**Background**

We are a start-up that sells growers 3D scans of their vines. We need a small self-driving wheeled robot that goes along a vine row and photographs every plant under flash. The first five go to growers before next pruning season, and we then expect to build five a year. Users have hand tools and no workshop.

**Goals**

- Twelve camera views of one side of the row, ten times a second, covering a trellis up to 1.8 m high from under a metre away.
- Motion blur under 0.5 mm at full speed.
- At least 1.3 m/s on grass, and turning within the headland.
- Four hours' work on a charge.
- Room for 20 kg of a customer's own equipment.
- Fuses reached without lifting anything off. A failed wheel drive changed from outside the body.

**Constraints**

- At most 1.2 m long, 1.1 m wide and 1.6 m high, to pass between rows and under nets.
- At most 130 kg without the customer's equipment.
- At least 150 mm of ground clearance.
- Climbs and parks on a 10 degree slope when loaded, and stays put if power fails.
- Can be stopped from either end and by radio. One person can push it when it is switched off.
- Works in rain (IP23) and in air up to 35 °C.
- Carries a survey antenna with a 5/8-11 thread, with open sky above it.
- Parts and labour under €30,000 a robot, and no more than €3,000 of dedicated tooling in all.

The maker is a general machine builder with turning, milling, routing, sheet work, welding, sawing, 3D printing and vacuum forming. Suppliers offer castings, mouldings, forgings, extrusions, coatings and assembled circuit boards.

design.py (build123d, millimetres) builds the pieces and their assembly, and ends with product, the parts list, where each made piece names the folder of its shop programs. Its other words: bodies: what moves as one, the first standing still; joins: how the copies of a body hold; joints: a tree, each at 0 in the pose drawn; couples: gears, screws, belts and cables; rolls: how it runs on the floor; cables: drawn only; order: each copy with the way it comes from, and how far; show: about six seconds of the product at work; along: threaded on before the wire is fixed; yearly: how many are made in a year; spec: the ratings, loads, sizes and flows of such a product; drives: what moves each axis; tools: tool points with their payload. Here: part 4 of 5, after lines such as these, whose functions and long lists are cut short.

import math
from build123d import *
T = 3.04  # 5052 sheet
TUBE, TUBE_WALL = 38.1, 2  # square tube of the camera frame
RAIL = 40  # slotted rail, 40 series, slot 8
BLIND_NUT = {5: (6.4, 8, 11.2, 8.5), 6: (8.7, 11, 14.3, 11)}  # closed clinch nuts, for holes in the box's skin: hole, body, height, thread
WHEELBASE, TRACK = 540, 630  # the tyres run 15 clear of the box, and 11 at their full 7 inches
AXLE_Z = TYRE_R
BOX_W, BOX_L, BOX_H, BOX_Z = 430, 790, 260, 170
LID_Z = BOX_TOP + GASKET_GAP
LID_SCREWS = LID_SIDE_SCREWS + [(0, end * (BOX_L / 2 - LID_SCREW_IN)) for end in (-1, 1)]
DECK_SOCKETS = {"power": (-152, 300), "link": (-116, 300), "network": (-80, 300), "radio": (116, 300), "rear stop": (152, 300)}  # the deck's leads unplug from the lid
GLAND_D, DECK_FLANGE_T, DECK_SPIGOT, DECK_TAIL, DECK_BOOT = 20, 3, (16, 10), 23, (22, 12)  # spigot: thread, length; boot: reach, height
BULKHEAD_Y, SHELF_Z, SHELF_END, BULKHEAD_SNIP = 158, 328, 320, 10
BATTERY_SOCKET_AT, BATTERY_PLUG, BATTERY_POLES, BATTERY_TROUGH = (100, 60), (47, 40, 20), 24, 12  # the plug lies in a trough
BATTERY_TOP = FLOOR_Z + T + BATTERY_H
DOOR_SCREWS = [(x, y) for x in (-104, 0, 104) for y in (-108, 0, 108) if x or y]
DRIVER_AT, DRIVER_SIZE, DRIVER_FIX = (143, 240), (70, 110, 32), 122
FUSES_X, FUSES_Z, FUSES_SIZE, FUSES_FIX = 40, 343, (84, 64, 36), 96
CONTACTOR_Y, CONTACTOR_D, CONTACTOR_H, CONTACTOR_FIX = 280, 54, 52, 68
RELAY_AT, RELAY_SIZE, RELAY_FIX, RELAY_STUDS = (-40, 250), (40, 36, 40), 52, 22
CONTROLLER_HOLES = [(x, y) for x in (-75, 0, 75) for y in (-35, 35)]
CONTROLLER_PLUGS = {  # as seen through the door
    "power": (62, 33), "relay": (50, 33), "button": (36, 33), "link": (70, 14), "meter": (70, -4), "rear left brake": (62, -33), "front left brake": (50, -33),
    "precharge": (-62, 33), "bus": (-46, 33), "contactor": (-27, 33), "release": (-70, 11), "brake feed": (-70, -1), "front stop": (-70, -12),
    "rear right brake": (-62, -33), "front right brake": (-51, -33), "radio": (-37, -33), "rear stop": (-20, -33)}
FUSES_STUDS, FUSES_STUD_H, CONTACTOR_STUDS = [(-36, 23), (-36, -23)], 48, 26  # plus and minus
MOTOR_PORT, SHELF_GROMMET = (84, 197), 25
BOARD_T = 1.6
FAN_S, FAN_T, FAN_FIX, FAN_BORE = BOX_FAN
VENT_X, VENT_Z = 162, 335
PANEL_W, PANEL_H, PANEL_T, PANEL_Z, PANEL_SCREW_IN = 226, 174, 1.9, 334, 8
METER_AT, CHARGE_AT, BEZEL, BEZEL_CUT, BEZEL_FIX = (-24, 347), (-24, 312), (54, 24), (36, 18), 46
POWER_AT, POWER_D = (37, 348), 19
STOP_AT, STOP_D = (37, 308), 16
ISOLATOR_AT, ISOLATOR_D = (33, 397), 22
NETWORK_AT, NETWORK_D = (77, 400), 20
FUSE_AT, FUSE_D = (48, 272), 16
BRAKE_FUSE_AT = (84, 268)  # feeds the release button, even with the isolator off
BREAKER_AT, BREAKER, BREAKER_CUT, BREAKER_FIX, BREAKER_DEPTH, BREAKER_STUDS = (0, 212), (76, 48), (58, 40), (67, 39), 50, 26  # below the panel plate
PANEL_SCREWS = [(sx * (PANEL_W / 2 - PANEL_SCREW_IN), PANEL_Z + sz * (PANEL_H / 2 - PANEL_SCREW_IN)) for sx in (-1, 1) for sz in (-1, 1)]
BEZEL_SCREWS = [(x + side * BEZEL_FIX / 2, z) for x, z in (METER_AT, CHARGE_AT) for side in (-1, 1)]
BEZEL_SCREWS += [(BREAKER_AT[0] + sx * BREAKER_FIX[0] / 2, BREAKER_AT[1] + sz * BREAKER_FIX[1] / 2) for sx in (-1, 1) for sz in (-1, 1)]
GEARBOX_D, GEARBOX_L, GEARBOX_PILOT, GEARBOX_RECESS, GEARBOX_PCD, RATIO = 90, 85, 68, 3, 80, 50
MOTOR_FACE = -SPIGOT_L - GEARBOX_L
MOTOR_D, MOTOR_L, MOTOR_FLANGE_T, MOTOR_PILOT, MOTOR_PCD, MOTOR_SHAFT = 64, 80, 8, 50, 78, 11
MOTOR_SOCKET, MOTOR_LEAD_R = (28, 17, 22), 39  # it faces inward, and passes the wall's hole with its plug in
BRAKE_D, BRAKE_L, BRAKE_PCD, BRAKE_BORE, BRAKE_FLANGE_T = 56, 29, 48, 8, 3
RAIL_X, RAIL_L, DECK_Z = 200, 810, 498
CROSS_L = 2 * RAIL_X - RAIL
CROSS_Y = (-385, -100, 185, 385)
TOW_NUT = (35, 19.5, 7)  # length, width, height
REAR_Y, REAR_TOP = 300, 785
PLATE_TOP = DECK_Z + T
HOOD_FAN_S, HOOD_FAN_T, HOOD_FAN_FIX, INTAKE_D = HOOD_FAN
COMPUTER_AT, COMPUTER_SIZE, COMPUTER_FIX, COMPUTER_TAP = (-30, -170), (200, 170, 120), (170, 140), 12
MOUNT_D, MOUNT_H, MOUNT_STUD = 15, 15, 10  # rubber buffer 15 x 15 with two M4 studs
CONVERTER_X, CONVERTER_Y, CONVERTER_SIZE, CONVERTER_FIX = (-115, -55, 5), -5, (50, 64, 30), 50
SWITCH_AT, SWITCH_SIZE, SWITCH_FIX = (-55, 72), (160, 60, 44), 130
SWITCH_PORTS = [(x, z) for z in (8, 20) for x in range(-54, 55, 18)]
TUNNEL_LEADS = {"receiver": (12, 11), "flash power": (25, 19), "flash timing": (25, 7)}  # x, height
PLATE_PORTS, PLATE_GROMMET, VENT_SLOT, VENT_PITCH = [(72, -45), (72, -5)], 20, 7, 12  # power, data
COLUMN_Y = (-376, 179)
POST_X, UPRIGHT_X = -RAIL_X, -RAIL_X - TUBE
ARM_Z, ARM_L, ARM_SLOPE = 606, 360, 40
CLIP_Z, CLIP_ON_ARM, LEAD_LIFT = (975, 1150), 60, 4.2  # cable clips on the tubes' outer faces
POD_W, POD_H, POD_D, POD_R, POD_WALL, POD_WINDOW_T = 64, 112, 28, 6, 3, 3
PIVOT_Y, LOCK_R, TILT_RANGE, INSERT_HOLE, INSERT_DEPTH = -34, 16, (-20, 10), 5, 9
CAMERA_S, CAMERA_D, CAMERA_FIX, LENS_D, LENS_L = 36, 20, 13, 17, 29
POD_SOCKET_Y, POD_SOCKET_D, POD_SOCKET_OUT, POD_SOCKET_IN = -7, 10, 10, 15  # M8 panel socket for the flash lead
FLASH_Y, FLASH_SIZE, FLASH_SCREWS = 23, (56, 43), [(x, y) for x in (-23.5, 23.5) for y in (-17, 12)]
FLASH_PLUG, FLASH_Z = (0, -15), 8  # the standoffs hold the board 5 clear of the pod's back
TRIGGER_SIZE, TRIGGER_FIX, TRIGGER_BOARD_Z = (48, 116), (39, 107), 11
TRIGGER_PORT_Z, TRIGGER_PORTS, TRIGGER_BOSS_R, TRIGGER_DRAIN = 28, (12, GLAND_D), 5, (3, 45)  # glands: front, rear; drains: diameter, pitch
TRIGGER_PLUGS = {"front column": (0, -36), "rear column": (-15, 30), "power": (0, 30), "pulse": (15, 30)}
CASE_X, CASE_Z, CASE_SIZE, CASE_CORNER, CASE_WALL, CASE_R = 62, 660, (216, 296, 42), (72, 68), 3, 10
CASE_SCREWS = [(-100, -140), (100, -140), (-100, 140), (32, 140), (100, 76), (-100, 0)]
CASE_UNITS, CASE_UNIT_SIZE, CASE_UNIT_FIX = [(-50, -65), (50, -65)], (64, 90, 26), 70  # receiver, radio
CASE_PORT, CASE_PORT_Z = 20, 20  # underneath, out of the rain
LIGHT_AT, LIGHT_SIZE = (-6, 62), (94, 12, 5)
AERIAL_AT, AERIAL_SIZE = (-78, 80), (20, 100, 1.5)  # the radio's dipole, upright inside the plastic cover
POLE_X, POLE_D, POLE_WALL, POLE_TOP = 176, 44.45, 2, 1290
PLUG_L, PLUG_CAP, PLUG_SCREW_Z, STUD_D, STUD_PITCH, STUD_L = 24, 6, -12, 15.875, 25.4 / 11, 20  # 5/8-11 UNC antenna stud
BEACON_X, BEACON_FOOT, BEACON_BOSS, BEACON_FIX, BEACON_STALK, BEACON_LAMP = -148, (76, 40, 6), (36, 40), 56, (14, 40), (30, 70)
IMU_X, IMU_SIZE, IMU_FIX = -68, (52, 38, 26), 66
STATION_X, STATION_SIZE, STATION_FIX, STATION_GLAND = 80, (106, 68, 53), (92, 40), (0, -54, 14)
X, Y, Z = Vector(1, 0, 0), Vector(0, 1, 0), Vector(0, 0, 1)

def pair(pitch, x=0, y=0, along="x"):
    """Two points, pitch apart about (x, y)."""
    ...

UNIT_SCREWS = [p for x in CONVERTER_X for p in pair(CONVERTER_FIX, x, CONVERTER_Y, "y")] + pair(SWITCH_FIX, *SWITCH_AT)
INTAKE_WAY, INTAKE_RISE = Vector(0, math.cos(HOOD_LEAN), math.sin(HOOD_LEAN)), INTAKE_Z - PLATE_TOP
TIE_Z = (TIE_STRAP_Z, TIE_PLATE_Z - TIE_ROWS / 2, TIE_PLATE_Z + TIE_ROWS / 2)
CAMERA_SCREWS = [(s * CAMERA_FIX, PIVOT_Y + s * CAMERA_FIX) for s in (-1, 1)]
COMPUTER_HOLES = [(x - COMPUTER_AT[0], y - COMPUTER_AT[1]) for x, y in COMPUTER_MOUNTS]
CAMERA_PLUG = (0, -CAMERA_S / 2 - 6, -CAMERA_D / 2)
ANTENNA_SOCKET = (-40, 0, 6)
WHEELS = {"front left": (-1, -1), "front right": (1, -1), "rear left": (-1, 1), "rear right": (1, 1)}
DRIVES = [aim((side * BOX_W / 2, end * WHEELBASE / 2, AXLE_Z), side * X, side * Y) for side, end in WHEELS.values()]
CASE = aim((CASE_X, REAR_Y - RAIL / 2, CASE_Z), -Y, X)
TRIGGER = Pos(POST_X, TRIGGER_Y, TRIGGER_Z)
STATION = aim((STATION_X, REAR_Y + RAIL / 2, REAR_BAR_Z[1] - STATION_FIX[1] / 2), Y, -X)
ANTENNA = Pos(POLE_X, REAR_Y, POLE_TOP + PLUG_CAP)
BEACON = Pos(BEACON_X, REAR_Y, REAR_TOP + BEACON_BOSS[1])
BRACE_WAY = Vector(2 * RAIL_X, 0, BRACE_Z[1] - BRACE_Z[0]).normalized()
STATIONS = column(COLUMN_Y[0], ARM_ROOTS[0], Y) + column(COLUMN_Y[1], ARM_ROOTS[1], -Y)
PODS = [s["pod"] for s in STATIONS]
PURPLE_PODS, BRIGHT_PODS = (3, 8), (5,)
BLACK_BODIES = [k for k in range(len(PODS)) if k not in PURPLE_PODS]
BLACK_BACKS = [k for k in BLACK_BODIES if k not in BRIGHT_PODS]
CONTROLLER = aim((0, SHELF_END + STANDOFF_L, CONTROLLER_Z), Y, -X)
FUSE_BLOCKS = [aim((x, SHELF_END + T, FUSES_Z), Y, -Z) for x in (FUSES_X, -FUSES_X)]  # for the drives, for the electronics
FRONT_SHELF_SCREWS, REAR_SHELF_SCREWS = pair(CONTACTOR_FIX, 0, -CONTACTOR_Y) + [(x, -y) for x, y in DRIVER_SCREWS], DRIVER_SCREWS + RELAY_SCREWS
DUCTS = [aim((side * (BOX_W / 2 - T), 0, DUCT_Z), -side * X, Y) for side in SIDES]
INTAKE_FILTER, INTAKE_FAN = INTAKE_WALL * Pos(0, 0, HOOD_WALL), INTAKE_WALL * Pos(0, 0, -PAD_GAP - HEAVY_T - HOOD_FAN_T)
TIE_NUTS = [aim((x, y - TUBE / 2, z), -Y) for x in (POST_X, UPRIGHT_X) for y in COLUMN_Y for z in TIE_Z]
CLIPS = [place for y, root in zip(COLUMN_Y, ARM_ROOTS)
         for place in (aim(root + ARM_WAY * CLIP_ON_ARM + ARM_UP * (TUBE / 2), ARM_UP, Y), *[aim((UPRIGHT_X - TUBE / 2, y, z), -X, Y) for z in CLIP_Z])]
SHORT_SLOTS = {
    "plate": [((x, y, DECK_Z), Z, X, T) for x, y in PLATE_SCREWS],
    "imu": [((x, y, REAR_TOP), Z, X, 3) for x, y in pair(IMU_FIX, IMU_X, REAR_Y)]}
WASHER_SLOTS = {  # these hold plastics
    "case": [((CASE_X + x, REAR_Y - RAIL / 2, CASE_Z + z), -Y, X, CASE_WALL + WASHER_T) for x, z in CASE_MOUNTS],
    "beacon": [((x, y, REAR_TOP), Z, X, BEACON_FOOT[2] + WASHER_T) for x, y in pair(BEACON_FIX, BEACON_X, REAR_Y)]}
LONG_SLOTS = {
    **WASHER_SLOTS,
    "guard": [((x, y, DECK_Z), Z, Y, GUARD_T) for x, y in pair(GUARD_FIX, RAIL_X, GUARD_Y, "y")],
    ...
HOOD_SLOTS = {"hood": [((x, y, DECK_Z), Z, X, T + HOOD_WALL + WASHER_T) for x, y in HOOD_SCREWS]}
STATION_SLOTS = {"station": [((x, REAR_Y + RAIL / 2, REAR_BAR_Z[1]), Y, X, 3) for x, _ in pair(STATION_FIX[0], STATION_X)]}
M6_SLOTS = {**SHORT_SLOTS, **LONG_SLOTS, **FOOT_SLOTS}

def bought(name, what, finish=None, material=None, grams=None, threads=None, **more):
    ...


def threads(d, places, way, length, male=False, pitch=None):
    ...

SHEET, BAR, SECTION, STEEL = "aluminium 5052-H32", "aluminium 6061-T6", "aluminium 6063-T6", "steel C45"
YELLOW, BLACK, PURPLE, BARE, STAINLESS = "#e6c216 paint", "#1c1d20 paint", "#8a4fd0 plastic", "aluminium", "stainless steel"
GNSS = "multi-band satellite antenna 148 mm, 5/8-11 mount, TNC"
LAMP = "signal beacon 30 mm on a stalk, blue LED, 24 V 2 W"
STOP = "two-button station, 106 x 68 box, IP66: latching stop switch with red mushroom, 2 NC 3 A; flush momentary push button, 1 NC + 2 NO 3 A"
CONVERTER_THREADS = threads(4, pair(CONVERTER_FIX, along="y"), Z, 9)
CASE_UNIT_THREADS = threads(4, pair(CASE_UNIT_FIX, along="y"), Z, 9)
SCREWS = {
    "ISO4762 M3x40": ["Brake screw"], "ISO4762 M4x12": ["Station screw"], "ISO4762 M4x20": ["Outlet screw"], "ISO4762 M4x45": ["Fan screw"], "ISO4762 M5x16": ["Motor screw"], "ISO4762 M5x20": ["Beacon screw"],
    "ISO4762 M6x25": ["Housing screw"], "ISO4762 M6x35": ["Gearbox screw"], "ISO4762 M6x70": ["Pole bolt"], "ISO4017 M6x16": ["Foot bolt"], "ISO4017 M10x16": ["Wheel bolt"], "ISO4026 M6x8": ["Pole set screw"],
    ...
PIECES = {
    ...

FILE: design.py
    **bought("Deck plug", "keyed angled cable plug with an M16 x 1 coupling ring, IP67", "black plastic", "PA6", 16, threads(DECK_SPIGOT[0], [(0, 0, DECK_FLANGE_T)], Z, DECK_SPIGOT[1], False, 1)),
    **bought("Pod socket", "M8 panel socket, 3 poles, IP67, front mounted with seal, M10 x 0.75, with a PH pigtail", "nickel", "brass C360", 7, threads(POD_SOCKET_D, [(0, 0)], -Z, 12, True, 0.75)),
    **bought("Pod socket nut", "panel nut M10 x 0.75", "nickel", "brass C360", 1, threads(POD_SOCKET_D, [(0, 0)], Z, 2.5, False, 0.75)),
    **bought("Cable gland", "cable gland M20 x 1.5, nylon, IP68, with multi-hole seal", "black plastic", "PA6", 12, threads(GLAND_D, [(0, 0)], -Z, 10, True, 1.5)),
    **bought("Small gland", "cable gland M12 x 1.5, nylon, IP68, for 2.5 to 6.5 mm", "black plastic", "PA6", 4, threads(TRIGGER_PORTS[0], [(0, 0)], -Z, 10, True, 1.5)),
    **bought("Small gland nut", "gland lock nut M12 x 1.5", "black plastic", "PA6", 1, threads(TRIGGER_PORTS[0], [(0, 0)], Z, 4, False, 1.5)),
    **bought("Gland nut", "gland lock nut M20 x 1.5", "black plastic", "PA6", 2, threads(GLAND_D, [(0, 0)], Z, 4, False, 1.5)),
    **bought("Shelf grommet", "push-in rubber grommet, hole 25, bore 20, 3 mm panel", "black rubber", "rubber", 3, flexible=True),
    **bought("Plate grommet", "push-in rubber grommet, hole 20, bore 15, 3 mm panel", "black rubber", "rubber", 2.2, flexible=True),
    **bought("Case grommet", "push-in rubber grommet, hole 20, bore 15, 3 mm panel", "black rubber", "rubber", 2.2, flexible=True),
    **bought("Case vent", "push-in breather vent, hole 8, 3 mm panel", "#d8d8d4 rubber", "rubber", 0.5, flexible=True),
    **bought("Flash standoff", "blind self-clinching standoff M3 x 8, hole 4.2", STAINLESS, "stainless steel 304", 0.7, threads(3, [(0, 0, FLASH_Z)], -Z, 4)),
    **bought("Cover nut", "closed-end self-clinching nut M5, hole 6.4", STAINLESS, "stainless steel 304", 3.2, threads(5, [(0, 0, -0.9)], Z, BLIND_NUT[5][3] + 0.9)),
    **bought("Foot nut", "closed-end self-clinching nut M6, hole 8.7", STAINLESS, "stainless steel 304", 8.4, threads(6, [(0, 0, -0.9)], Z, BLIND_NUT[6][3] + 0.9)),
    **bought("Gasket spacer", "spacer washer 5.3 x 12 x 2", STAINLESS, "stainless steel 304", 1.4), **bought("Large washer", "wide washer 6.4 x 18 x 1.6, ISO 7093", STAINLESS, "stainless steel 304", 2.8),
    **bought("Screw seal", "bonded sealing washer 6.7 x 11 x 1, stainless with a nitrile lip", STAINLESS, "stainless steel 304", 0.4),
    **bought("Cable clip", "self-adhesive flat cable clip, hinged, for 33 x 6", "light grey plastic", "PA6", 2),
    **bought("Gusset", "die-cast corner bracket 60 x 60 for profile 40", BARE, "aluminium A380", 95),
    **bought("Hammer nut", "hammer nut for profile 40, slot 8, M6, steel", "zinc steel", "mild steel", 4.6, threads(6, [(0, 0, 2.2)], -Z, 7.2)),
    **bought("Hood nut", "slot nut with spring ball for profile 40, slot 8, M6, steel", "zinc steel", "mild steel", 13, threads(6, [(0, 0, 1.2)], -Z, 7.9)),
    **bought("Thumb screw", "flat knurled thumb screw DIN 653 M6 x 16", "blackened steel", "mild steel", 20, threads(6, [(0, 0)], -Z, 16, True)),
    **bought("Tow nut", "heavy slide-in slot nut for profile 40, slot 8, M8, 35 x 19.5 x 7, steel", "zinc steel", STEEL, 31, threads(8, [(0, 0)], -Z, TOW_NUT[2])),
    **bought("Tow eye", "eye bolt DIN 580 M8", STAINLESS, "stainless steel 304", 50, threads(8, [(0, 0)], -Z, 13, True)), **bought("Tow washer", "washer 8.4 x 16 x 1.6, ISO 7089", STAINLESS, "stainless steel 304", 1.8),
    **bought("Station nut", "hammer nut for profile 40, slot 8, M4, steel", "zinc steel", "mild steel", 5, threads(4, [(0, 0, 2.2)], -Z, 7.2)),
    **bought("Blind rivet", "blind rivet 4.8 x 12, dome, aluminium, grip 6 to 8", BARE, "aluminium AlMg3.5", 1.2, set=True),
    **bought("Rivet nut", "blind rivet nut M6, knurled, flush head, for a 9 mm hole", "zinc steel", "mild steel", 3.5, threads(6, [(0, 0, -4)], -Z, 7), set=True),
    **bought("Axle washer", "heavy washer DIN 6340 17 x 45 x 6, hardened", "zinc steel", STEEL, 64),
    **bought("Tilt insert", "INSERT M4x8"), **bought("Tilt washer", "conical spring washer DIN 6796 4.3 x 9 x 1, as pressed flat", STAINLESS, "stainless spring steel 301", 0.4),
    **bought("Hood knob", "fluted clamping knob 40 mm, long hub, M6 x 16 stud", "black plastic", "PA6-GF30", 35, threads(6, [(0, 0)], -Z, 16, True)),
    **bought("Computer mount", "rubber buffer mount 15 x 15 M4, two studs 10 mm", "black rubber", "rubber NR", 8.2,
             threads(4, [(0, 0)], -Z, MOUNT_STUD, True) + threads(4, [(0, 0, MOUNT_H)], Z, MOUNT_STUD, True)),
    **bought("Computer", "industrial computer 19 V 120 W, finned case, 10 Gb Ethernet with PTP clock, pulse input and output, two storage drawers", "dark grey paint", BAR, 3200, threads(4, COMPUTER_HOLES, Z, COMPUTER_TAP)),
    **bought("Network switch", "PoE network switch 48 V 70 W with PTP, 14 ports and a 10 Gb uplink", "dark grey paint", BAR, 600, threads(4, pair(SWITCH_FIX), Z, 9)),
    **bought("Switch converter", "DC converter 24 V to 48 V, 100 W", BARE, BAR, 170, CONVERTER_THREADS),
    **bought("Computer converter", "DC converter 24 V to 19 V, 150 W", BARE, BAR, 170, CONVERTER_THREADS),
    **bought("Flash converter", "isolated DC converter 24 V to 24 V, 60 W", BARE, BAR, 170, CONVERTER_THREADS),
    **bought("Camera", "global-shutter camera 12 MP with wide-angle M12 lens, JPEG output, PoE 3 W, PTP trigger", "#27307a paint", BAR, 60, threads(3, [(x, y - PIVOT_Y) for x, y in CAMERA_SCREWS], -Z, 7)),
    **bought("Satellite receiver", "RTK satellite receiver, USB 5 V 2 W, second pulse output", BARE, BAR, 160, CASE_UNIT_THREADS),
    **bought("Radio", "radio modem with an aerial socket, a two-channel 3 A wireless stop relay and two lamp outputs, 24 V 3 W", "dark grey paint", BAR, 170, CASE_UNIT_THREADS),
    **bought("Radio aerial", "self-adhesive dipole aerial 915 MHz, 100 x 20, with coaxial lead", "black plastic", "PC", 4),
    **bought("Status light", "self-adhesive LED light bar 24 V 1 W", "#ead0e6 plastic", "PC", 8),
    **bought("Antenna base", GNSS, "dark grey paint", BAR, 300, threads(STUD_D, [(0, 0)], Z, STUD_L + 3, False, STUD_PITCH)), **bought("Antenna dome", GNSS, "#dfe5f5 plastic", "ASA", 110),
    **bought("Beacon stalk", LAMP, "white plastic", "PC", 30, threads(5, [(0, 0)], Z, 14)), **bought("Beacon lens", LAMP, "#a9a4f2 plastic", "PC", 25),
    **bought("Inertial unit", "inertial measurement unit, USB 5 V 0.5 W, IP67", BLACK, BAR, 75),
    **bought("Stop station", STOP, "yellow plastic", "ABS", 200), **bought("Stop station head", STOP, "red plastic", "PA6", 14), **bought("Release button", STOP, "black plastic", "PA6", 3),
    **{name: {"bought": size, "finish": STAINLESS, "material": "stainless steel 304"} for size, names in SCREWS.items() for name in names}}


def numbered(piece, first, count=1):
    return [f"{piece}-{n}" for n in range(first, first + count)]


def share(piece, k, count=1):
    """The copies that belong to unit k (from 0), where each unit has count of them."""
    return numbered(piece, k * count + 1, count)


def one(*pieces):
    return [f"{piece}-1" for piece in pieces]


def each(k, *pieces):
    return [f"{piece}-{k + 1}" for piece in pieces]


def way_of(place):
    return Plane(place).z_dir


def pod_piece(k, piece):
    """The name of pod k's back or body, which depends on its colour."""
    kinds = {f"Purple pod {piece}": PURPLE_PODS, "Bright pod back": BRIGHT_PODS if piece == "back" else (), f"Pod {piece}": BLACK_BACKS if piece == "back" else BLACK_BODIES}
    return next(f"{name}-{pods.index(k) + 1}" for name, pods in kinds.items() if k in pods)


def bracket_name(k):
    alike = [n for n, s in enumerate(STATIONS) if s["on arm"] == STATIONS[k]["on arm"]]
    return f"{'Arm' if STATIONS[k]['on arm'] else 'Pod'} bracket-{alike.index(k) + 1}"


def slot_names(piece, slots, *groups):
    """The screws or nuts of these groups, each with its slot."""
    listed = [(group, slot) for group, members in slots.items() for slot in members]
    return {f"{piece}-{n + 1}": slot for n, (group, slot) in enumerate(listed) if group in groups}


# ---------------------------------------------------------------- what moves
BODIES, JOINTS, COUPLES, WHEEL_DRIVES = {"frame": one("Tub")}, [], [], []
for k, name in enumerate(WHEELS):
    wheel, rotor = f"{name} wheel", f"{name} rotor"
    BODIES[wheel] = [*each(k, "Axle", "Bearing inner ring", "Bearing spacer", "Hub shim", "Gearbox key", "Hub key", "Hub", "Axle washer", "Axle nut", "Gearbox output", "Rim", "Tyre"),
                     *each(k + 4, "Bearing inner ring"), *share("Wheel bolt", k, 4)]
    BODIES[rotor] = each(k, "Motor rotor", "Gearbox input", "Brake disc")
    JOINTS += [{"name": body, "type": "hinge", "on": "frame", "moves": body, "at": DRIVES[k].position, "axis": X} for body in (wheel, rotor)]
    COUPLES.append({"follows": rotor, "drive": wheel, "ratio": RATIO, "between": each(k, "Gearbox input", "Gearbox output"), "unit": True})
    WHEEL_DRIVES.append({"joint": wheel, "by": each(k, "Motor stator", "Motor rotor"), "rated": 36.8, "peak": 73.6, "speed": 360, "brake": True})  # 0.8 and 1.6 N m x 50 x 0.92
for k, s in enumerate(STATIONS):  # each pod is aimed by hand, and its two screws clamp it to the bracket's ear
    BODIES[f"pod {k + 1}"] = [pod_piece(k, "back"), pod_piece(k, "body"), *each(k, "Pod gasket", "Pod window", "Pod socket", "Pod socket nut", "Camera", "Flash board"),
                              *[name for piece in ("Pod screw", "Flash standoff", "Flash screw") for name in share(piece, k, 4)],
                              *[name for piece in ("Pod back screw", "Camera screw", "Tilt insert", "Tilt washer", "Tilt screw") for name in share(piece, k, 2)]]
    JOINTS.append({"name": f"pod {k + 1} tilt", "type": "hinge", "on": "frame", "moves": f"pod {k + 1}", "at": s["inserts"][0].position, "axis": s["tilt axis"],
                   "range": [end - s["tilt"] for end in TILT_RANGE], "holds_by": [share("Tilt washer", k, 2)[1], bracket_name(k)]})

# ---------------------------------------------------------------- what holds
LID_FIXINGS, DOOR_FIXINGS = (1, len(LID_SCREWS)), (1 + len(LID_SCREWS), len(DOOR_SCREWS))  # first, count
LID_NUTS, DOOR_NUTS = (numbered("Cover nut", *fixings) for fixings in (LID_FIXINGS, DOOR_FIXINGS))
SHELF_NUTS = len(FRONT_SHELF_SCREWS)  # in each shelf
CLINCHED = {
    "Tub-1": LID_NUTS[:-2], "Front wall-1": [LID_NUTS[-2], *share("Foot nut", 0, 4)], "Rear wall-1": [LID_NUTS[-1], *share("Foot nut", 1, 4), *DOOR_NUTS],
    **{f"{end} bulkhead-1": share("Shelf nut", k, SHELF_NUTS) + share("Strap nut", k, 2) for k, end in enumerate(("Front", "Rear"))},
    "Fuse panel-1": numbered("Shelf nut", 2 * SHELF_NUTS + 1, 4) + numbered("Standoff", 1, len(CONTROLLER_HOLES)), "Equipment plate-1": one("Knob nut") + numbered("Stand nut", 1, 2),
    **{pod_piece(k, "back"): share("Flash standoff", k, 4) for k in range(len(PODS))}}
WELDS = [  # TIG
    *[("Tub-1", piece) for piece in one("Front wall", "Rear wall", "Front bulkhead", "Rear bulkhead", "Fuse panel") + numbered("Doubler", 1, 4)], one("Fuse panel", "Rear bulkhead"),
    *zip(numbered("Doubler", 1, 4), ["Front bulkhead-1"] * 2 + ["Rear bulkhead-1"] * 2), one("Battery cradle", "Tub"),
    *[(post, piece) for k, post in enumerate(one("Front frame post", "Rear frame post")) for piece in (f"Post foot-{k + 1}", "Lower rail-1")],
    *[(f"{end} upright-1", piece) for end in ("Front", "Rear") for piece in (f"{end} arm-1", *numbered("Frame rail", 1, 2))]]
PRESSED = [
    *[(nut, sheet) for sheet, nuts in CLINCHED.items() for nut in nuts],  # the sheet flows into an undercut below each nut's knurl, which is left undrawn
    *[(f"Bearing {side} ring-{n + 1}", f"{seat}-{n % 4 + 1}") for n in range(8) for side, seat in (("inner", "Axle"), ("outer", "Bearing housing"))],
    *[each(k, "Shaft seal", "Bearing housing") for k in range(4)],
    *[(insert, pod_piece(k, "body")) for k in range(len(PODS)) for insert in share("Tilt insert", k, 2)]]  # knurled, and melted in with a hot tip
SNAPPED = [
    *[each(k, "Circlip", "Bearing housing") for k in range(4)], *zip(numbered("Shelf grommet", 1, 4), one("Front bulkhead", "Rear bulkhead") * 2),
    *[(grommet, wall) for piece, wall in (("Plate", "Equipment plate-1"), ("Case", "Case-1")) for grommet in numbered(f"{piece} grommet", 1, 2)], one("Case vent", "Case cover")]
RIVETED = [
    *[(rivet, tube) for k, tube in enumerate(["Front arm-1"] * 2 + ["Front upright-1"] * 4 + ["Rear arm-1"] * 2 + ["Rear upright-1"] * 4 + ["Lower rail-1"]) for rivet in share("Blind rivet", k, 2)],
    *[(nut, tube) for k, tube in enumerate(one("Front frame post", "Rear frame post", "Front upright", "Rear upright")) for nut in share("Rivet nut", k, len(TIE_Z))],
    (f"Rivet nut-{len(TIE_NUTS) + 1}", "Rear frame post-1")]
GLUED = [  # self-adhesive
    one("Status light", "Case cover"), one("Lid gasket", "Lid"), one("Fan collar", "Fan stand"), one("Door gasket", "Rear door"), one("Cable comb", "Equipment plate"),
    one("Radio aerial", "Case cover"), one("Trigger gasket", "Trigger box"), *[(f"Pod gasket-{k + 1}", pod_piece(k, "body")) for k in range(len(PODS))],
    *[(pad, "Battery strap-1") for pad in numbered("Battery pad", 1, 2)], *[(duct, "Tub-1") for duct in numbered("Cable duct", 1, 2)],
    *zip(numbered("Cable clip", 1, len(CLIPS)), [f"{end} {tube}-1" for end in ("Front", "Rear") for tube in ("arm", "upright", "upright")])]
GLUED += [
    one("Panel plate", "Front wall"), ("Fan filter-1", "Rear wall-1"), ("Fan filter-2", "Rear wall-1"),
    *[(piece, pod_piece(k, "back")) for k in range(len(PODS)) for piece in (pod_piece(k, "body"), f"Camera-{k + 1}")]]
JOINS = [[a, b, kind] for kind, pairs in (("weld", WELDS), ("press", PRESSED), ("snap", SNAPPED), ("stake", RIVETED), ("glue", GLUED)) for a, b in pairs]


# ---------------------------------------------------------------- order of assembly
def put(names, way=None, travel=None):
    names = [names] if isinstance(names, str) else list(names)
    return {"put": names, "from": way, "travel": travel} if way else {"put": names}


def put_by(names, *path):
    return {"put": list(names), "path": list(path)}


def group(name, steps, way, travel):
    """Built on the bench, then put in as one."""
    return [{"group": name, "steps": steps}, put("@" + name, way, travel)]


def hammer_nuts(*groups, piece="Hammer nut", slots=M6_SLOTS):
    """Each is dropped into its slot and turned across."""
    return [{**put(name, normal, 20), "turn": {"at": p, "axis": normal, "angle": 90}} for name, (p, normal, _, _) in slot_names(piece, slots, *groups).items()]


def slot_screwing(name, travel=25):
    piece, slots = ("Short slot screw", SHORT_SLOTS) if name in SHORT_SLOTS else ("Long slot screw", LONG_SLOTS)
    normal = slots[name][0][1]
    washers = [put(slot_names("Large washer", WASHER_SLOTS, name), normal, travel)] if name in WASHER_SLOTS else []
    return [*washers, put(slot_names(piece, slots, name), normal, travel)]


def chassis_steps():
    steps = [put("Tub-1"), put(LID_NUTS[:-2], -Z, 15), put_by(one("Battery cradle"), Z * 5, Y * BOX_L)]
    for sheet, way in (("Front bulkhead-1", -Y), ("Rear bulkhead-1", Y)):
        steps += [{"group": sheet[:-2], "steps": [put(sheet), put(CLINCHED[sheet], -Z, 15)]}, put_by(["@" + sheet[:-2]], Z * 15, way * 320)]
    steps += [put_by(each(k, "Doubler"), X * (-20 * side), Y * (230 * end)) for k, (side, end) in enumerate(WHEELS.values())]
    steps += group("fuse panel", [put("Fuse panel-1"), put(CLINCHED["Fuse panel-1"], -Y, 20)], Y, 100)
    for wall, way in (("Front wall-1", -Y), ("Rear wall-1", Y)):
        steps += group(wall[:-2], [put(wall), put(CLINCHED[wall][0], -Z, 15), put(CLINCHED[wall][1:], -way, 15)], way, 60)
    return steps


def drive_steps(k):
    out, key_side = way_of(DRIVES[k]), Plane(DRIVES[k]).x_dir
    cartridge = [
        put(each(k, "Bearing housing")), put(each(k, "Bearing inner ring", "Bearing outer ring"), out, 80), put(each(k, "Axle"), -out, 140), put(each(k, "Bearing spacer"), out, 110),
        put(each(k + 4, "Bearing inner ring", "Bearing outer ring"), out, 90), put(each(k, "Circlip"), out, 70), put(each(k, "Hub shim"), out, 70),
        put_by(each(k, "Hub key"), key_side * 5, out * 60), put(each(k, "Shaft seal"), out, 70), put(each(k, "Gearbox key"), key_side, 70), put(each(k, "O-ring"), -out, 60),
        put(each(k, "Gearbox case", "Gearbox output", "Gearbox input"), -out, 50), put(share("Screw seal", k, 4), out, 20), put(share("Gearbox screw", k, 4), out, 50),
        put(each(k, "Motor stator", "Motor rotor"), -out, 40), put(share("Motor screw", k, 4), -out, 100),
        put(each(k, "Brake flange", "Brake body", "Brake disc"), -out, 30), put(share("Brake screw", k, 3), -out, 50)]
    # Motor and brake are plugged in outside the wall, and their leads fold into a loop as the cartridge goes in.
    return [*group(f"cartridge {k + 1}", cartridge, out, 230), put(numbered("Screw seal", 4 * len(WHEELS) + 6 * k + 1, 6), out, 20), put(share("Housing screw", k, 6), out, 40),
            put(each(k, "Hub"), out, 70), put(each(k, "Axle washer"), out, 40), put(each(k, "Axle nut"), out, 40), put(each(k, "Rim", "Tyre"), out, 200), put(share("Wheel bolt", k, 4), out, 100)]


def fan_steps():
    away = (X * 40, Z * 150)
    return [put(numbered("Fan filter", 1, 2), Y, 20), put_by(one("Fan frame", "Fan rotor"), -Y * 35, *away), put_by(one("Finger guard"), -Y * 15, *away),
            put(share("Fan screw", 0, 4) + numbered("Outlet screw", 1, 4), Y, 60), put_by(share("Fan nut", 0, 4), -Y * 15, *away), put_by(share("Fan nut", 1, 4), -Y * 40, -X * 40, Z * 150)]


def cover_steps(name, sheet, foam, fixings, out, path, carried=()):
    """A cover goes on with its gasket, the spacers that the foam keeps, and what it carries."""
    steps = [put(sheet), put(foam, -out, 50), put(numbered("Gasket spacer", *fixings), -out, 20), *carried]
    return [{"group": name, "steps": steps}, put_by(["@" + name], *path), put(numbered("Box screw", *fixings), out, 20)]


def box_steps():
    return [
        put("Panel plate-1", -Y, 20), put(one("Battery meter", "Charging socket", "Power button", "Front stop button", "Network socket", "Fuse holder", "Brake fuse holder"), -Y, 50),
        put("Circuit breaker-1", -Y, 80), put(numbered("Panel screw", 1, len(PANEL_SCREWS + BEZEL_SCREWS)), -Y, 20),
        put(one("Power button nut", "Stop button nut", "Network socket nut", "Fuse holder nut", "Brake fuse nut"), Y, 35), put_by(one("Isolator"), Y * 50, Z * 80), put("Isolator knob-1", -Y, 20),
        *fan_steps(), *[put_by(each(k, "Cable duct"), way_of(duct) * 50, Z * 120) for k, duct in enumerate(DUCTS)],
        put(numbered("Shelf grommet", 1, 4), Z, 120), put(numbered("Motor driver", 1, 4) + one("Contactor", "Power relay"), Z, 120), put(numbered("Shelf screw", 1, 2 * SHELF_NUTS), Z, 120),
        put_by(numbered("Fuse block", 1, 2), Y * 10, -Z * 10, Y * 100), put("Controller board-1", Y, 100),
        put(numbered("Shelf screw", 2 * SHELF_NUTS + 1, 4) + numbered("Controller screw", 1, len(CONTROLLER_HOLES)), Y, 100),
        # The box is wired first, with no lead across the bay. The battery is lowered in by its handles, strapped down, and plugged in last, in sight and with the isolator off.
        put("Battery-1", Z, BOX_H), *group("strap", [put("Battery strap-1"), put(numbered("Battery pad", 1, 2), -Z, 70)], Z, 140), put(numbered("Strap screw", 1, 4), Z, 120),
        put_by(one("Battery plug"), -Y * 20, Z * 150),
        # Every blade fuse and the controller lie right behind the door. Battery, drivers, contactor and relay lie under the lid, which is free once the deck is unplugged and lifted off.
        *cover_steps("door", "Rear door-1", "Door gasket-1", DOOR_FIXINGS, Y, [Y * 30]),
        *cover_steps("lid", "Lid-1", "Lid gasket-1", LID_FIXINGS, Z, [Z * 40], carried=[put(numbered("Deck socket", 1, len(DECK_SOCKETS)), Z, 30), put(numbered("Gland nut", 1, len(DECK_SOCKETS)), -Z, 30)])]

def deck_steps():
    rear_frame = [put("Cross rail-5"), put("Rear post-1", -X, 30), put("Rear post-2", X, 30), put("Rail screw-9", -X, 70), put("Rail screw-10", X, 70),
                  put("Top rail-1", Z, 30), put(numbered("Rail screw", 11, 2), Z, 70)]
    deck = [put("Left side rail-1"), put(numbered("Cross rail", 1, 4), X, 30), put(numbered("Hood nut", 1, 2), X, CROSS_L), put(["Hood nut-3", "Tow nut-1"], X, CROSS_L), put("Right side rail-1", X, 30),
            *[put([f"Rail screw-{n}" for n in range(first, 9, 2)], way, 70) for first, way in ((1, -X), (2, X))],
            *group("rear frame", rear_frame, Z, 30), put(numbered("Rail screw", 13, 2), -Z, 70),
            *hammer_nuts("feet", "gusset feet", "gusset backs"), put(numbered("Gusset", 1, 2), Y + Z, 40), *slot_screwing("gusset feet"), *slot_screwing("gusset backs"),
            put(numbered("Right deck foot", 1, 2) + numbered("Left deck foot", 1, 2), -Z, 30), put(numbered("Foot bolt", 1, 4), -Z, 25)]
    # The Foot screws stand out three turns and the feet are loose, so the deck drops onto the screws; these draw each foot to its wall, and a spanner then tightens the Foot bolts from the side.
    return [put(share("Foot screw", 0, 4), -Y, 20), put(share("Foot screw", 1, 4), Y, 20), *group("deck", deck, Z, 100), put_by(numbered("Deck plug", 1, len(DECK_SOCKETS)), Z * 80, Y * 150),
            *hammer_nuts("plate", "guard", "case", "posts", "angle", "imu", "socket", "beacon"), *hammer_nuts("station", piece="Station nut", slots=STATION_SLOTS),
            put("Tow washer-1", Y, 20), put("Tow eye-1", Y, 20), put("Wheel guard-1", Z, 30), *slot_screwing("guard")]


def equipment_steps():
    case = [put("Case-1"), put(numbered("Case grommet", 1, 2), -Z, 20), put(one("Satellite receiver", "Radio"), -Y, 60), put(numbered("Case unit screw", 1, 4), Y, 20)]
    fan = [put("Fan stand-1"), put("Fan collar-1", INTAKE_WAY, 20), put(one("Hood fan frame", "Hood fan rotor"), -INTAKE_WAY, 60), put("Hood finger guard-1", -INTAKE_WAY, 20),
           put(share("Fan screw", 1, 4), -INTAKE_WAY, 60)]
    hood = [put("Hood-1"), put(one("Intake frame", "Intake mat", "Intake louvre"), INTAKE_WAY, 30), put(numbered("Intake screw", 1, 4), -INTAKE_WAY, 20)]
    plate = [put("Equipment plate-1"), put(CLINCHED["Equipment plate-1"], -Z, 10), put(numbered("Plate grommet", 1, 2), Z, 20),
             *group("computer", [put("Computer-1"), put(numbered("Computer mount", 1, 4), -Z, 20)], Z, 30), put(numbered("Mount nut", 1, 4), -Z, 20),
             put(one("Switch converter", "Computer converter", "Flash converter", "Network switch", "Cable comb"), Z, 30), put(numbered("Unit screw", 1, len(UNIT_SCREWS)), -Z, 20),
             *group("hood fan", fan, Z, 50), put(numbered("Stand screw", 1, 2), Z, 30)]
    return [*group("case", case, -Y, 40), *slot_screwing("case", 50), *group("case cover", [put("Case cover-1"), put("Radio aerial-1", Y, 20), put("Case vent-1", -Y, 20)], -Y, 30),
            put(numbered("Cover screw", 1, len(CASE_SCREWS)), -Y, 25), put("Status light-1", -Y, 20),
            *group("equipment", plate, Z, 50), *slot_screwing("plate"), *group("hood", hood, Z, 220),
            put(slot_names("Large washer", {**WASHER_SLOTS, **HOOD_SLOTS}, "hood"), Z, 25), put(numbered("Thumb screw", 1, 2) + numbered("Hood knob", 1, 2), Z, 30)]


def pod_steps(k):
    look, normal = way_of(PODS[k]), STATIONS[k]["normal"]
    body = [put(pod_piece(k, "body")), put(share("Tilt insert", k, 2), normal, 15), put(each(k, "Pod gasket"), look, 20)]
    pod = [put(pod_piece(k, "back")), put(share("Flash standoff", k, 4), -look, 15), put(each(k, "Pod socket", "Camera"), -look, 40), put(each(k, "Pod socket nut", "Flash board"), look, 30),
           put(share("Camera screw", k, 2) + share("Flash screw", k, 4), look, 30), *group(f"pod body {k + 1}", body, look, 40), put(share("Pod back screw", k, 2), -look, 30),
           put(each(k, "Pod window"), look, 20), put(share("Pod screw", k, 4), look, 45)]
    return [*group(f"pod {k + 1}", pod, look, 70), put(share("Tilt washer", k, 2), normal, 20), put(share("Tilt screw", k, 2), normal, 20)]


def camera_frame_steps():
    ties = 2 * len(TIE_Z)
    posts = [put("Lower rail-1"), put("Front frame post-1", -Y, 20), put("Rear frame post-1", Y, 20), put(numbered("Post foot", 1, 2), -Z, 20),
             put(share("Rivet nut", 0, ties), -Y, 20), put(f"Rivet nut-{2 * ties + 1}", Y, 20),
             put("Trigger box-1", Z, 20), put(share("Blind rivet", len(PODS), 2), Z, 60), put("Trigger board-1", Z, 50), put(numbered("Trigger board screw", 1, 4), Z, 50),
             put("Small gland-1", -Y, 20), put_by(one("Small gland nut"), Y * 8, Z * 50), put("Cable gland-1", Y, 20), put_by(each(len(DECK_SOCKETS), "Gland nut"), -Y * 8, Z * 50),
             put("Trigger gasket-1", Z, 20), put("Trigger lid-1", Z, 20), put(numbered("Trigger lid screw", 1, 4), Z, 20),
             put("Brace-1", Y, 20), put("Brace screw-1", Y, 45), put("Brace angle-1", Y, 20), put("Brace screw-2", -Y, 45), put("Brace nut-1", Y, 20)]
    frame = [put("Front upright-1"), put(numbered("Frame rail", 1, 2), Y, 20), put("Rear upright-1", Y, 20), put(one("Front arm", "Rear arm"), -X, 20), put(share("Rivet nut", 1, ties), -Y, 20)]
    for k, s in enumerate(STATIONS):
        frame += [put(bracket_name(k), s["toward"], 20), put(share("Blind rivet", k, 2), s["toward"], 20)]
    frame += [put(each(k, "Cable clip"), way_of(clip), 20) for k, clip in enumerate(CLIPS)]
    return [*group("post frame", posts, Z, 400), *slot_screwing("posts"), *slot_screwing("angle"), *group("camera frame", frame, -X, 100),
            put(numbered("Tie plate", 1, 2) + numbered("Tie strap", 1, 2), -Y, 20), put(numbered("Tie screw", 1, 2 * ties), -Y, 25),
            *[step for k in range(len(PODS)) for step in pod_steps(k)]]


def rear_frame_steps():
    beacon = [put("Beacon foot-1"), put(one("Beacon stalk", "Beacon lens"), Z, 20), put("Beacon screw-1", -Z, 60)]
    return [*group("beacon", beacon, Z, 20), *slot_screwing("beacon"), put("Inertial unit-1", Z, 20), *slot_screwing("imu"),
            put(one("Stop station", "Stop station head", "Release button"), Y, 20), put(numbered("Station screw", 1, 2), Y, 70),
            put("Pole socket-1", Z, 20), *slot_screwing("socket", 80), put("Pole-1", Z, 60), put("Pole bolt-1", -Y, 80), put("Pole nut-1", Y, 20), put("Pole set screw-1", -X, 20),
            put("Pole plug-1", Z, 40), put("Plug screw-1", Y, 20), put(one("Antenna base", "Antenna dome"), Z, 30)]


ORDER = [*chassis_steps(), *[step for k in range(4) for step in drive_steps(k)], *box_steps(), *deck_steps(), *equipment_steps(), *camera_frame_steps(), *rear_frame_steps()]


# The leads' plugs and lugs, and the ties that hold them to rails and shelves every 200 mm, are left undrawn
RED, DARK, BLUE, GREY = "red plastic", "black rubber", "#2c55b8 plastic", "grey plastic"
DRIVER_TOP, RELAY_TOP, CONTACTOR_TOP = SHELF_Z + DRIVER_SIZE[2], SHELF_Z + RELAY_SIZE[2] + 8, SHELF_Z + CONTACTOR_H + 10
FUSES_SIDE, RISER_X, HEAVY_Z, DECK_LEAD_Z = FUSES_X + FUSES_SIZE[1] / 2, 95, 414, LID_Z + T + DECK_BOOT[1]
RELAY_OUT, RELAY_IN = pair(RELAY_STUDS, *RELAY_AT)
INNER_X, OUTER_X = 193.5, 205  # every lead that passes the battery lies in one of the two ducts, in an inner or an outer row
LANES = {
    "drive plus": (INNER_X, 404), "right bus": (INNER_X, 378), "network": (INNER_X, 366),
    "battery minus": (OUTER_X, 395), "front right brake": (OUTER_X, 386), "front stop": (OUTER_X, 379), "contactor": (OUTER_X, 372), "brake feed": (OUTER_X, 360), "front right supply": (OUTER_X, 340),
    "relay plus": (-INNER_X, 404), "left bus": (-INNER_X, 378),
    "meter": (-OUTER_X, 398), "button": (-OUTER_X, 392), "front left brake": (-OUTER_X, 386), "charging minus": (-OUTER_X, 372), "front left supply": (-OUTER_X, 354)}


def carrier(point):
    """The body that a cable's point moves with."""
    near = [(k, Plane(pod).to_local_coords(point)) for k, pod in enumerate(PODS) if (point - pod.position).length < POD_H]
    return next((f"pod {k + 1}" for k, p in near if abs(p.X) < POD_W / 2 and abs(p.Y) < POD_H / 2 + 20 and -CAMERA_D - 10 < p.Z < POD_D), "frame")


def lead(d, colour, *points):
    """A cable along straight runs, with round bends."""
    points = [Vector(p) for p in points]
    runs = [b - a for a, b in zip(points, points[1:])]
    turns = [0, *[math.tan(math.radians(a.get_angle(b)) / 2) for a, b in zip(runs, runs[1:])], 0]
    room = [run.length / (a + b or 1) for run, a, b in zip(runs, turns, turns[1:])]
    cuts = [0, *[min(6 * d, a, b) * turn for a, b, turn in zip(room, room[1:], turns[1:])], 0]
    through = []
    for k, run in enumerate(runs):
        way = run.normalized()
        for p in (points[k] + way * cuts[k], points[k + 1] - way * cuts[k + 1]):
            if not through or (p - through[-1][1]).length > 0.5:
                through.append([carrier(p), p, way])
    return {"d": d, "finish": colour, "through": through}


def within(place, *points):
    return [(place * Pos(p)).position for p in points]


def rise(x, y, z0, z1):
    return [(x, y, z0), (x, y, z1)]


def off_controller(plug, y):
    """From a plug on the controller toward the door."""
    start = within(CONTROLLER, (*CONTROLLER_PLUGS[plug], BOARD_T))[0]
    return [start, Vector(start.X, y, start.Z)]


def from_controller(plug, y, height, sag=0):
    """On sideways, clear of the fuses, and up beside the Fuse panel."""
    start, turn = off_controller(plug, y)
    return [start, turn - Z * sag, *rise(math.copysign(RISER_X, start.X), y, start.Z - sag, height)]


def in_duct(lane, *ys):
    x, z = LANES[lane]
    return [(x, y, z) for y in ys]


def forward(plug, y, front_y, sag=0):
    """From a plug on the controller through its duct to the box's front."""
    return [*from_controller(plug, y, LANES[plug][1], sag), *in_duct(plug, y, front_y)]


def to_lid(socket, height, aside=0):
    x, y = DECK_SOCKETS[socket]
    return rise(x + aside, y, height, LID_Z + T - DECK_TAIL)


def from_deck(plug, *ys):
    """Forward from a plug on the lid."""
    x, socket_y = DECK_SOCKETS[plug]
    return [(x, y, DECK_LEAD_Z) for y in (socket_y - DECK_BOOT[0], *ys)]


def from_trigger(plug, lane):
    """From a plug on the trigger board out through the nearer port."""
    x, y = TRIGGER_PLUGS[plug]
    end = math.copysign(1, y)
    return within(TRIGGER, *rise(x, y, TRIGGER_BOARD_Z + BOARD_T, TRIGGER_PORT_Z), (lane, end * 56, TRIGGER_PORT_Z), (lane, end * 116, TRIGGER_PORT_Z))


def behind(point, depth):
    """The back of a part in the front panel."""
    return Vector(point[0], depth - BOX_L / 2, point[1])


def battery_leads():
    """The plug's two leads leave the bay over the front shelf, where the plug is laid while the battery is lifted."""
    battery_side, load_side = (behind((ISOLATOR_AT[0] + x, ISOLATOR_AT[1]), T + 42) for x in (12, -12))
    fuse, socket = behind(FUSE_AT, 32 - PANEL_T), behind(CHARGE_AT, 26)
    brake_fuse, feed_z, (feed_plug, feed_turn) = behind(BRAKE_FUSE_AT, 32 - PANEL_T), LANES["brake feed"][1], off_controller("brake feed", 345)
    breaker, trip_x = behind(BREAKER_AT, BREAKER_DEPTH + 9), BREAKER_STUDS / 2
    stud, stud_x, minus_z = CONTACTOR_TOP - 4, CONTACTOR_STUDS / 2, LANES["battery minus"][1]
    (drive_plus, drive_minus), (plus, minus) = (within(place, *[(x, y, FUSES_STUD_H - 6) for x, y in FUSES_STUDS]) for place in FUSE_BLOCKS)
    plug = Vector(*BATTERY_SOCKET_AT, BATTERY_TOP - BATTERY_TROUGH) + (0, -1.5 * BATTERY_PLUG[1], BATTERY_PLUG[2] / 2)
    pole = lambda side, height: [plug + (side * BATTERY_POLES / 2, y, z) for y, z in ((0, 0), (-60, 0), (-170, height - plug.Z), (-235, height - plug.Z))]
    over = lambda start: rise(start.X, start.Y, start.Z + 5, HEAVY_Z)
    off_stud = lambda side: rise(side * stud_x, -CONTACTOR_Y, CONTACTOR_TOP, HEAVY_Z + 3)
    return [
        lead(8, RED, *pole(-1, battery_side.Z), battery_side + Y * 60, battery_side),
        lead(8, DARK, *pole(1, minus_z), *in_duct("battery minus", plug.Y - 235, drive_minus.Y), *over(drive_minus)[::-1]),
        lead(6, DARK, drive_minus + Y * 6, drive_minus + Y * 24.5, minus + Y * 24.5, minus + Y * 6),
        lead(8, RED, load_side + (0, -1, -6), load_side + (0, -1, -27), breaker + (trip_x, 0, 118), breaker + (trip_x, 0, 4)),
        lead(8, RED, breaker + (-trip_x, 0, 4), (-stud_x, breaker.Y, stud), (-stud_x, breaker.Y + 25, stud), (-stud_x, -CONTACTOR_Y - 6, stud)),
        lead(3, RED, battery_side + (0, -3, -6), battery_side + (0, -3, -19), *rise(brake_fuse.X - 3, battery_side.Y - 3, battery_side.Z - 19, brake_fuse.Z), brake_fuse - X * 3),
        lead(3, RED, brake_fuse + X * 3, brake_fuse + (3, 13, 0), *rise(112, brake_fuse.Y + 13, brake_fuse.Z, feed_z), *in_duct("brake feed", brake_fuse.Y + 13, 345),
             *rise(180, 345, feed_z, feed_turn.Z), feed_turn, feed_plug),
        lead(8, RED, *over(drive_plus), (drive_plus.X, 270, HEAVY_Z), *in_duct("drive plus", 200, -CONTACTOR_Y), *off_stud(1)[::-1]),
        lead(8, RED, *off_stud(-1), *in_duct("relay plus", -CONTACTOR_Y, 190), (-70, 212, HEAVY_Z), *rise(*RELAY_IN, HEAVY_Z, RELAY_TOP)),
        lead(8, RED, *over(plus), *rise(*RELAY_OUT, HEAVY_Z, RELAY_TOP)),
        lead(4, RED, socket + X * 8, socket + (8, 22, 0), fuse + (-3, 22, 0), fuse - X * 3),
        lead(4, RED, fuse + X * 3, fuse + (3, 24, 0), (90, -341, fuse.Z), (90, battery_side.Y - 3, battery_side.Z - 2), battery_side + (6, -3, -2)),
        lead(4, DARK, socket - X * 8, socket + (-8, 28, 0), (-52, -335, 372), *in_duct("charging minus", -335, 334), (-160, 334, 402), *rise(-FUSES_X, 334, 402, FUSES_Z + FUSES_SIZE[0] / 2))]


def drive_leads():
    """Supply, motor and brake lead of each wheel, and the bus from driver to driver. Under the shelf each lead has a loop, so that its cartridge comes out far enough to be unplugged."""
    (port_x, port_y), axle_y, (driver_x, driver_y) = MOTOR_PORT, WHEELBASE / 2, DRIVER_AT
    inner, outer, far = driver_x - DRIVER_SIZE[0] / 2, driver_x + DRIVER_SIZE[0] / 2, driver_y + DRIVER_SIZE[1] / 2
    socket_x, socket_z = BOX_W / 2 + MOTOR_FACE - MOTOR_FLANGE_T - MOTOR_SOCKET[2], AXLE_Z + MOTOR_LEAD_R
    way = lambda z, *points: [(x, y, z) for x, y in ((FUSES_SIDE, 334), *points)]
    to_front = lambda name, side, y: [*in_duct(f"{name} supply", y, 15 - far), (side * outer, 15 - far, LANES[f"{name} supply"][1])]
    supplies = {"front left": way(354, (98, 334), (98, 286), (-50, 286), (-90, 308)) + to_front("front left", -1, 308), "front right": way(336) + to_front("front right", 1, 334),
                "rear left": way(345, (98, 334), (98, 288), (-inner, 288)), "rear right": [(FUSES_SIDE, 342, 345), (120, 342, 345), (120, far, 345)]}
    leads = []
    for name, (side, end) in WHEELS.items():
        mirrored = lambda *points: [(side * x, end * y, z) for x, y, z in points]
        brake = forward(f"{name} brake", 375, 5 - port_y, 12) if end < 0 else from_controller(f"{name} brake", 355, 374)
        leads += [
            lead(7, DARK, *supplies[name]),
            lead(8, DARK, *mirrored((socket_x, axle_y, socket_z), (34, axle_y, socket_z), *rise(34, port_y + 3, socket_z, 196), *rise(port_x, port_y + 3, 196, 354), (inner + 0.5, port_y + 3, 354))),
            lead(3.5, GREY, *brake, *mirrored(*rise(port_x - 2, port_y - 5, brake[-1][2], 190), *rise(20, port_y - 5, 190, AXLE_Z), (20, axle_y - BRAKE_D / 2, AXLE_Z)))]
    hop = lambda a, b, height, *between: lead(4, GREY, *rise(*a, DRIVER_TOP, height), *between, *rise(*b, height, DRIVER_TOP))
    along = lambda lane, x: hop((x, 205), (x, -205), LANES[lane][1], *in_duct(lane, 180, -180))
    return leads + [lead(4, GREY, *from_controller("bus", 360, 380), *rise(166, 283, 380, DRIVER_TOP)),
                    along("right bus", 166), hop((150, -210), (-150, -210), 378), along("left bus", -166)]


def control_leads():
    stop, button, meter = behind(STOP_AT, 28), behind(POWER_AT, 32), behind(METER_AT, 26)
    station_gland, (plug, turn) = within(STATION, STATION_GLAND)[0], off_controller("release", 350)
    to_panel = lambda plug, y, side, part: [*forward(plug, y, -326), *rise(side * RISER_X, -326, LANES[plug][1], part.Z), (part.X, -326, part.Z), part]
    to_meter = [*forward("meter", 381, -348), *rise(meter.X, -348, LANES["meter"][1], meter.Z), meter]
    return [
        lead(4, DARK, *from_controller("power", 350, 310), (-FUSES_SIDE, 350, 310)),
        lead(4, RED, *from_controller("precharge", 350, 310), (FUSES_SIDE, 350, 310)),
        lead(3, GREY, *from_controller("relay", 360, 380), (-RISER_X, 300, 380), (-RISER_X, RELAY_AT[1], 362), (RELAY_AT[0] - RELAY_SIZE[0] / 2, RELAY_AT[1], 362)),
        lead(4, GREY, *forward("contactor", 380, -CONTACTOR_Y), (CONTACTOR_D / 2, -CONTACTOR_Y, LANES["contactor"][1])),
        *[lead(2, colour, *[Vector(p) + Vector(1, 0.5, 0.7) * offset for p in to_meter[:-1]], meter + Vector(1, 0, 0.7) * offset) for colour, offset in ((RED, -1.1), (DARK, 1.1))],
        lead(4, GREY, *to_panel("front stop", 385, 1, stop)),
        lead(3, GREY, *to_panel("button", 386, -1, button)),
        lead(5, GREY, plug, turn, *rise(150, turn.Y, turn.Z, 390), *to_lid("rear stop", 390, 3)),
        lead(5, GREY, *from_controller("radio", 365, 391), *to_lid("radio", 391)),
        lead(5, GREY, *from_deck("radio"), *into_case(1, 3, 0, DECK_LEAD_Z)),
        lead(4, GREY, *from_controller("rear stop", 370, 398), *to_lid("rear stop", 398, -3)),
        lead(7, GREY, *from_deck("rear stop", 250), (DECK_SOCKETS["rear stop"][0], 250, 492), *rise(station_gland.X, station_gland.Y, 492, station_gland.Z)),
        lead(3, DARK, (-FUSES_SIDE, 349, VENT_Z), (-112, 349, VENT_Z), (-112, 380, VENT_Z), (FAN_S / 2 - 0.2 - VENT_X, 380, VENT_Z))]


def switch_port(place, row):
    x, z = SWITCH_PORTS[7 * row + place]
    return Vector(SWITCH_AT[0] + x, SWITCH_AT[1] + SWITCH_SIZE[1] / 2 - 4, PLATE_TOP + z)


def into_case(unit, across, deep, height):
    """Up through the grommet under the receiver (0) or the radio (1)."""
    x, y = CASE_UNITS[unit]
    return rise(CASE_X + x + across, REAR_Y - RAIL / 2 - CASE_PORT_Z + deep, height, CASE_Z + y - CASE_UNIT_SIZE[1] / 2)


def hood_leads():
    """Three of the deck's five leads from the box, each in two lengths that meet in the lid, and the leads under the hood."""
    (power_x, power_y), (data_x, data_y) = PLATE_PORTS
    computer_y, converter_top = COMPUTER_AT[1] + COMPUTER_SIZE[1] / 2, PLATE_TOP + CONVERTER_SIZE[2]
    inputs, outputs = CONVERTER_Y - 17, CONVERTER_Y + 17  # the converters' terminals, and the switch's inlet, are on top
    terminal = lambda k, across, y, height: rise(CONVERTER_X[k] + across, y, converter_top, height)
    tunnel = lambda name, *ys: [(TUNNEL_LEADS[name][0], y, PLATE_TOP + TUNNEL_LEADS[name][1]) for y in ys]
    to_trigger = lambda name, y, low, x, high: [*tunnel(name, 160, y), (TUNNEL_LEADS[name][0], y, low), *rise(x, 236, low, high), (x, 150, high), (x - 32, 90, high)]
    network, uplink, spare = behind(NETWORK_AT, 28 - PANEL_T), switch_port(6, 1), switch_port(6, 0)
    fan = within(INTAKE_FAN, (0.2 - HOOD_FAN_S / 2, 0, HOOD_FAN_T / 2))[0]
    return [
        lead(7, DARK, (-FUSES_SIDE, 344, 366), (DECK_SOCKETS["power"][0], 344, 366), *to_lid("power", 366)),
        lead(7, DARK, *from_deck("power", 140), *rise(power_x, power_y, DECK_LEAD_Z, 556), *terminal(2, 10, inputs, 556)[::-1]),
        *[lead(5, DARK, *terminal(k + 1, -10, inputs, 548), *terminal(k, 10, inputs, 548)[::-1]) for k in range(2)],
        lead(5, DARK, *terminal(0, 0, outputs, 565), *rise(CONVERTER_X[0], SWITCH_AT[1] - 10, 565, PLATE_TOP + SWITCH_SIZE[2])),
        lead(5, DARK, *terminal(1, 0, outputs, 570), (CONVERTER_X[1], computer_y, 570)),
        lead(3, DARK, *terminal(2, -10, outputs, fan.Z), (52, 50, fan.Z), (52, fan.Y, fan.Z), fan),
        lead(4, GREY, *from_controller("link", 370, 393), *to_lid("link", 393)),
        lead(4, GREY, *from_deck("link", 150), *rise(data_x - 3, data_y - 2, DECK_LEAD_Z, 590), (50, computer_y + 20, 590), (50, computer_y, 590)),
        lead(5, BLUE, network, (network.X, -305, network.Z), (140, -305, 366), *in_duct("network", -305, 300), (60, 300, 366), *to_lid("network", 380)),
        lead(5, BLUE, *from_deck("network", 160), *rise(data_x + 3, data_y + 2, DECK_LEAD_Z, 530), (64, 35, 530), (60, 70, spare.Z), (60, spare.Y + 20, spare.Z), spare + Y * 20, spare),
        lead(5, BLUE, uplink, uplink + Y * 24, (36, uplink.Y + 24, 533), (36, computer_y, 533)),
        lead(4, DARK, *terminal(2, 10, outputs, 546), (52, outputs, 546), (52, 110, 546), *to_trigger("flash power", 228, 472, -162, 826), *from_trigger("power", 0)[::-1]),
        lead(4, GREY, (52, computer_y, 524), (52, 124, 524), *to_trigger("flash timing", 220, 466, -168, 833), *from_trigger("pulse", 4.3)[::-1]),
        lead(4, GREY, *into_case(0, 0, -4, 484)[::-1], (12, 232, 484), *tunnel("receiver", 214, 150), (44, 118, 524), (44, computer_y, 524))]


def case_leads():
    """Antenna, inertial unit and beacon come down behind the rear frame, and enter the case from below."""
    (receiver_x, unit_y), (radio_x, _) = CASE_UNITS
    top, back = unit_y + CASE_UNIT_SIZE[1] / 2, REAR_Y + RAIL / 2 + 4
    socket = within(ANTENNA, ANTENNA_SOCKET)[0]
    return [
        lead(5, DARK, socket, socket - Z * 35, (POLE_X - 25, REAR_Y, POLE_TOP - 90), (POLE_X - 25, REAR_Y, 890), *rise(POLE_X - 32, back + 1, 840, 474), *into_case(0, 3.5, 2, 474)),
        lead(4, DARK, (IMU_X, REAR_Y + IMU_SIZE[1] / 2, REAR_TOP + 15), *rise(IMU_X, back + 10, REAR_TOP + 15, 484), *into_case(0, -3.5, 2, 484)),
        lead(3, DARK, *within(BEACON, (BEACON_STALK[0] / 2, 0, 8), (30, 0, 8)), *rise(-105, back, 810, 492), *into_case(1, -3, 0, 492)),
        lead(3, DARK, *within(CASE, (*LIGHT_AT, CASE_SIZE[2] + CASE_WALL), (*LIGHT_AT, CASE_PORT_Z), (radio_x - 15, top + 30, CASE_PORT_Z), (radio_x - 15, top, CASE_PORT_Z))),
        lead(3, DARK, *within(CASE, *rise(AERIAL_AT[0], AERIAL_AT[1] - 40, CASE_SIZE[2] - AERIAL_SIZE[2], 13), (radio_x + 15, top + 40, 13), (radio_x + 15, top, 13))),
        lead(4, GREY, *within(CASE, (receiver_x + CASE_UNIT_SIZE[0] / 2, unit_y, 16), (radio_x - CASE_UNIT_SIZE[0] / 2, unit_y, 16)))]


def camera_lead(k):
    """Along the outer face of its tube, across the frame, round the hood so that this lifts off freely, and through the tunnel to the switch."""
    s, rear, upper, n = STATIONS[k], k >= 6, k % 6 >= 3, k % 3
    y, lane = COLUMN_Y[rear], 6 * (n - 1)
    way = within(PODS[k] * Pos(0, PIVOT_Y), CAMERA_PLUG, Vector(CAMERA_PLUG) - Y * 24)
    outer_x, cross_z = UPRIGHT_X - TUBE / 2 - LEAD_LIFT, (868 if upper else 650) + lane
    if s["on arm"]:
        way += [s["beside"] - s["upward"] * 50 + Y * lane, Vector(outer_x - 4, y + lane, ARM_Z + 23)]
    elif k % 6 > 3:
        way += [s["beside"] - Z * 85 + Y * lane, Vector(outer_x, y + lane, cross_z)]
    else:
        way[-1] = way[0] + (way[1] - way[0]) * ((way[0].Z - cross_z) / (way[0].Z - way[1].Z))
    way.append(Vector(outer_x, y + 45, cross_z))
    port = switch_port(3 * rear + n, upper)
    if rear:
        down_y = 222 if upper else 229
        way += [(-185, 228, 765 + lane), (port.X, 228, 672 + BRACE_WAY.Z * (port.X + 40))] if upper else [(port.X, down_y, 590 + lane)]
    else:
        down_y = 250 + lane
        low = (538 if upper else 518) + lane
        way += [(POST_X - lane, -250, 854), (POST_X - lane, -90, 854), (-170 - lane, -20, 854), (-170 - lane, 20, 750), (POST_X - lane, 30, 680),
                (POST_X - lane, 45 + lane, low)] if upper else [(POST_X, -270, 600 + lane), (POST_X, -150, low), (POST_X, 60, low)]
        way += [(POST_X - 28, 120, low), (POST_X - 28, down_y, low)]
    return lead(5, BLUE, *way, (port.X, down_y, port.Z), port)


def flash_leads(first):
    """A column's moulded harness, from the trigger box to the top pod and on from pod to pod, with a screwed plug on each; and in each pod the socket's pigtail."""
    side = -STATIONS[first]["toward"].Y
    plug = lambda k, way, out: within(PODS[k], *rise(0, POD_SOCKET_Y + 1.7 * way, -POD_SOCKET_OUT, -out))
    upward = lambda k: plug(k, 1, 25) + within(PODS[k], (10 * side, 45, -25))
    downward = lambda k: plug(k, -1, 20) + within(PODS[k], (25 * side, POD_SOCKET_Y - 1.7, -20), (25 * side, -62, -12))
    pigtail = lambda k: within(PODS[k], *rise(0, POD_SOCKET_Y, POD_SOCKET_IN, 25), *rise(FLASH_PLUG[0], FLASH_Y + FLASH_PLUG[1], 25, FLASH_Z + BOARD_T))
    top = STATIONS[first + 5]
    lane = top["beside"] + top["toward"] * 14
    port = from_trigger("rear column", -4.3) if first else from_trigger("front column", 0)
    feed = plug(first + 5, 1, 26) + [lane + Z * 30, (lane.X, lane.Y, port[-1].Z), (lane.X, lane.Y - 40 * side, port[-1].Z)]
    return [*[lead(3, DARK, *upward(k), *downward(k + 1)[::-1]) for k in range(first, first + 5)], lead(3, DARK, *feed, *port[::-1]), *[lead(2, DARK, *pigtail(k)) for k in range(first, first + 6)]]


product = {
    "name": "Beetroot vineyard scanning robot",
    "yearly": 5,
    "pieces": PIECES,
    "bodies": BODIES,
    "joins": JOINS,
    "joints": JOINTS,
    "couples": COUPLES,
    "drives": WHEEL_DRIVES,
    "rolls": {"along": -Y, "wheels": [[f"{name} wheel", f"Tyre-{k + 1}"] for k, name in enumerate(WHEELS)]},
    "tools": [{"on": "Cross rail-4", "at": (0, CROSS_Y[3], DECK_Z), "payload_kg": 20}],
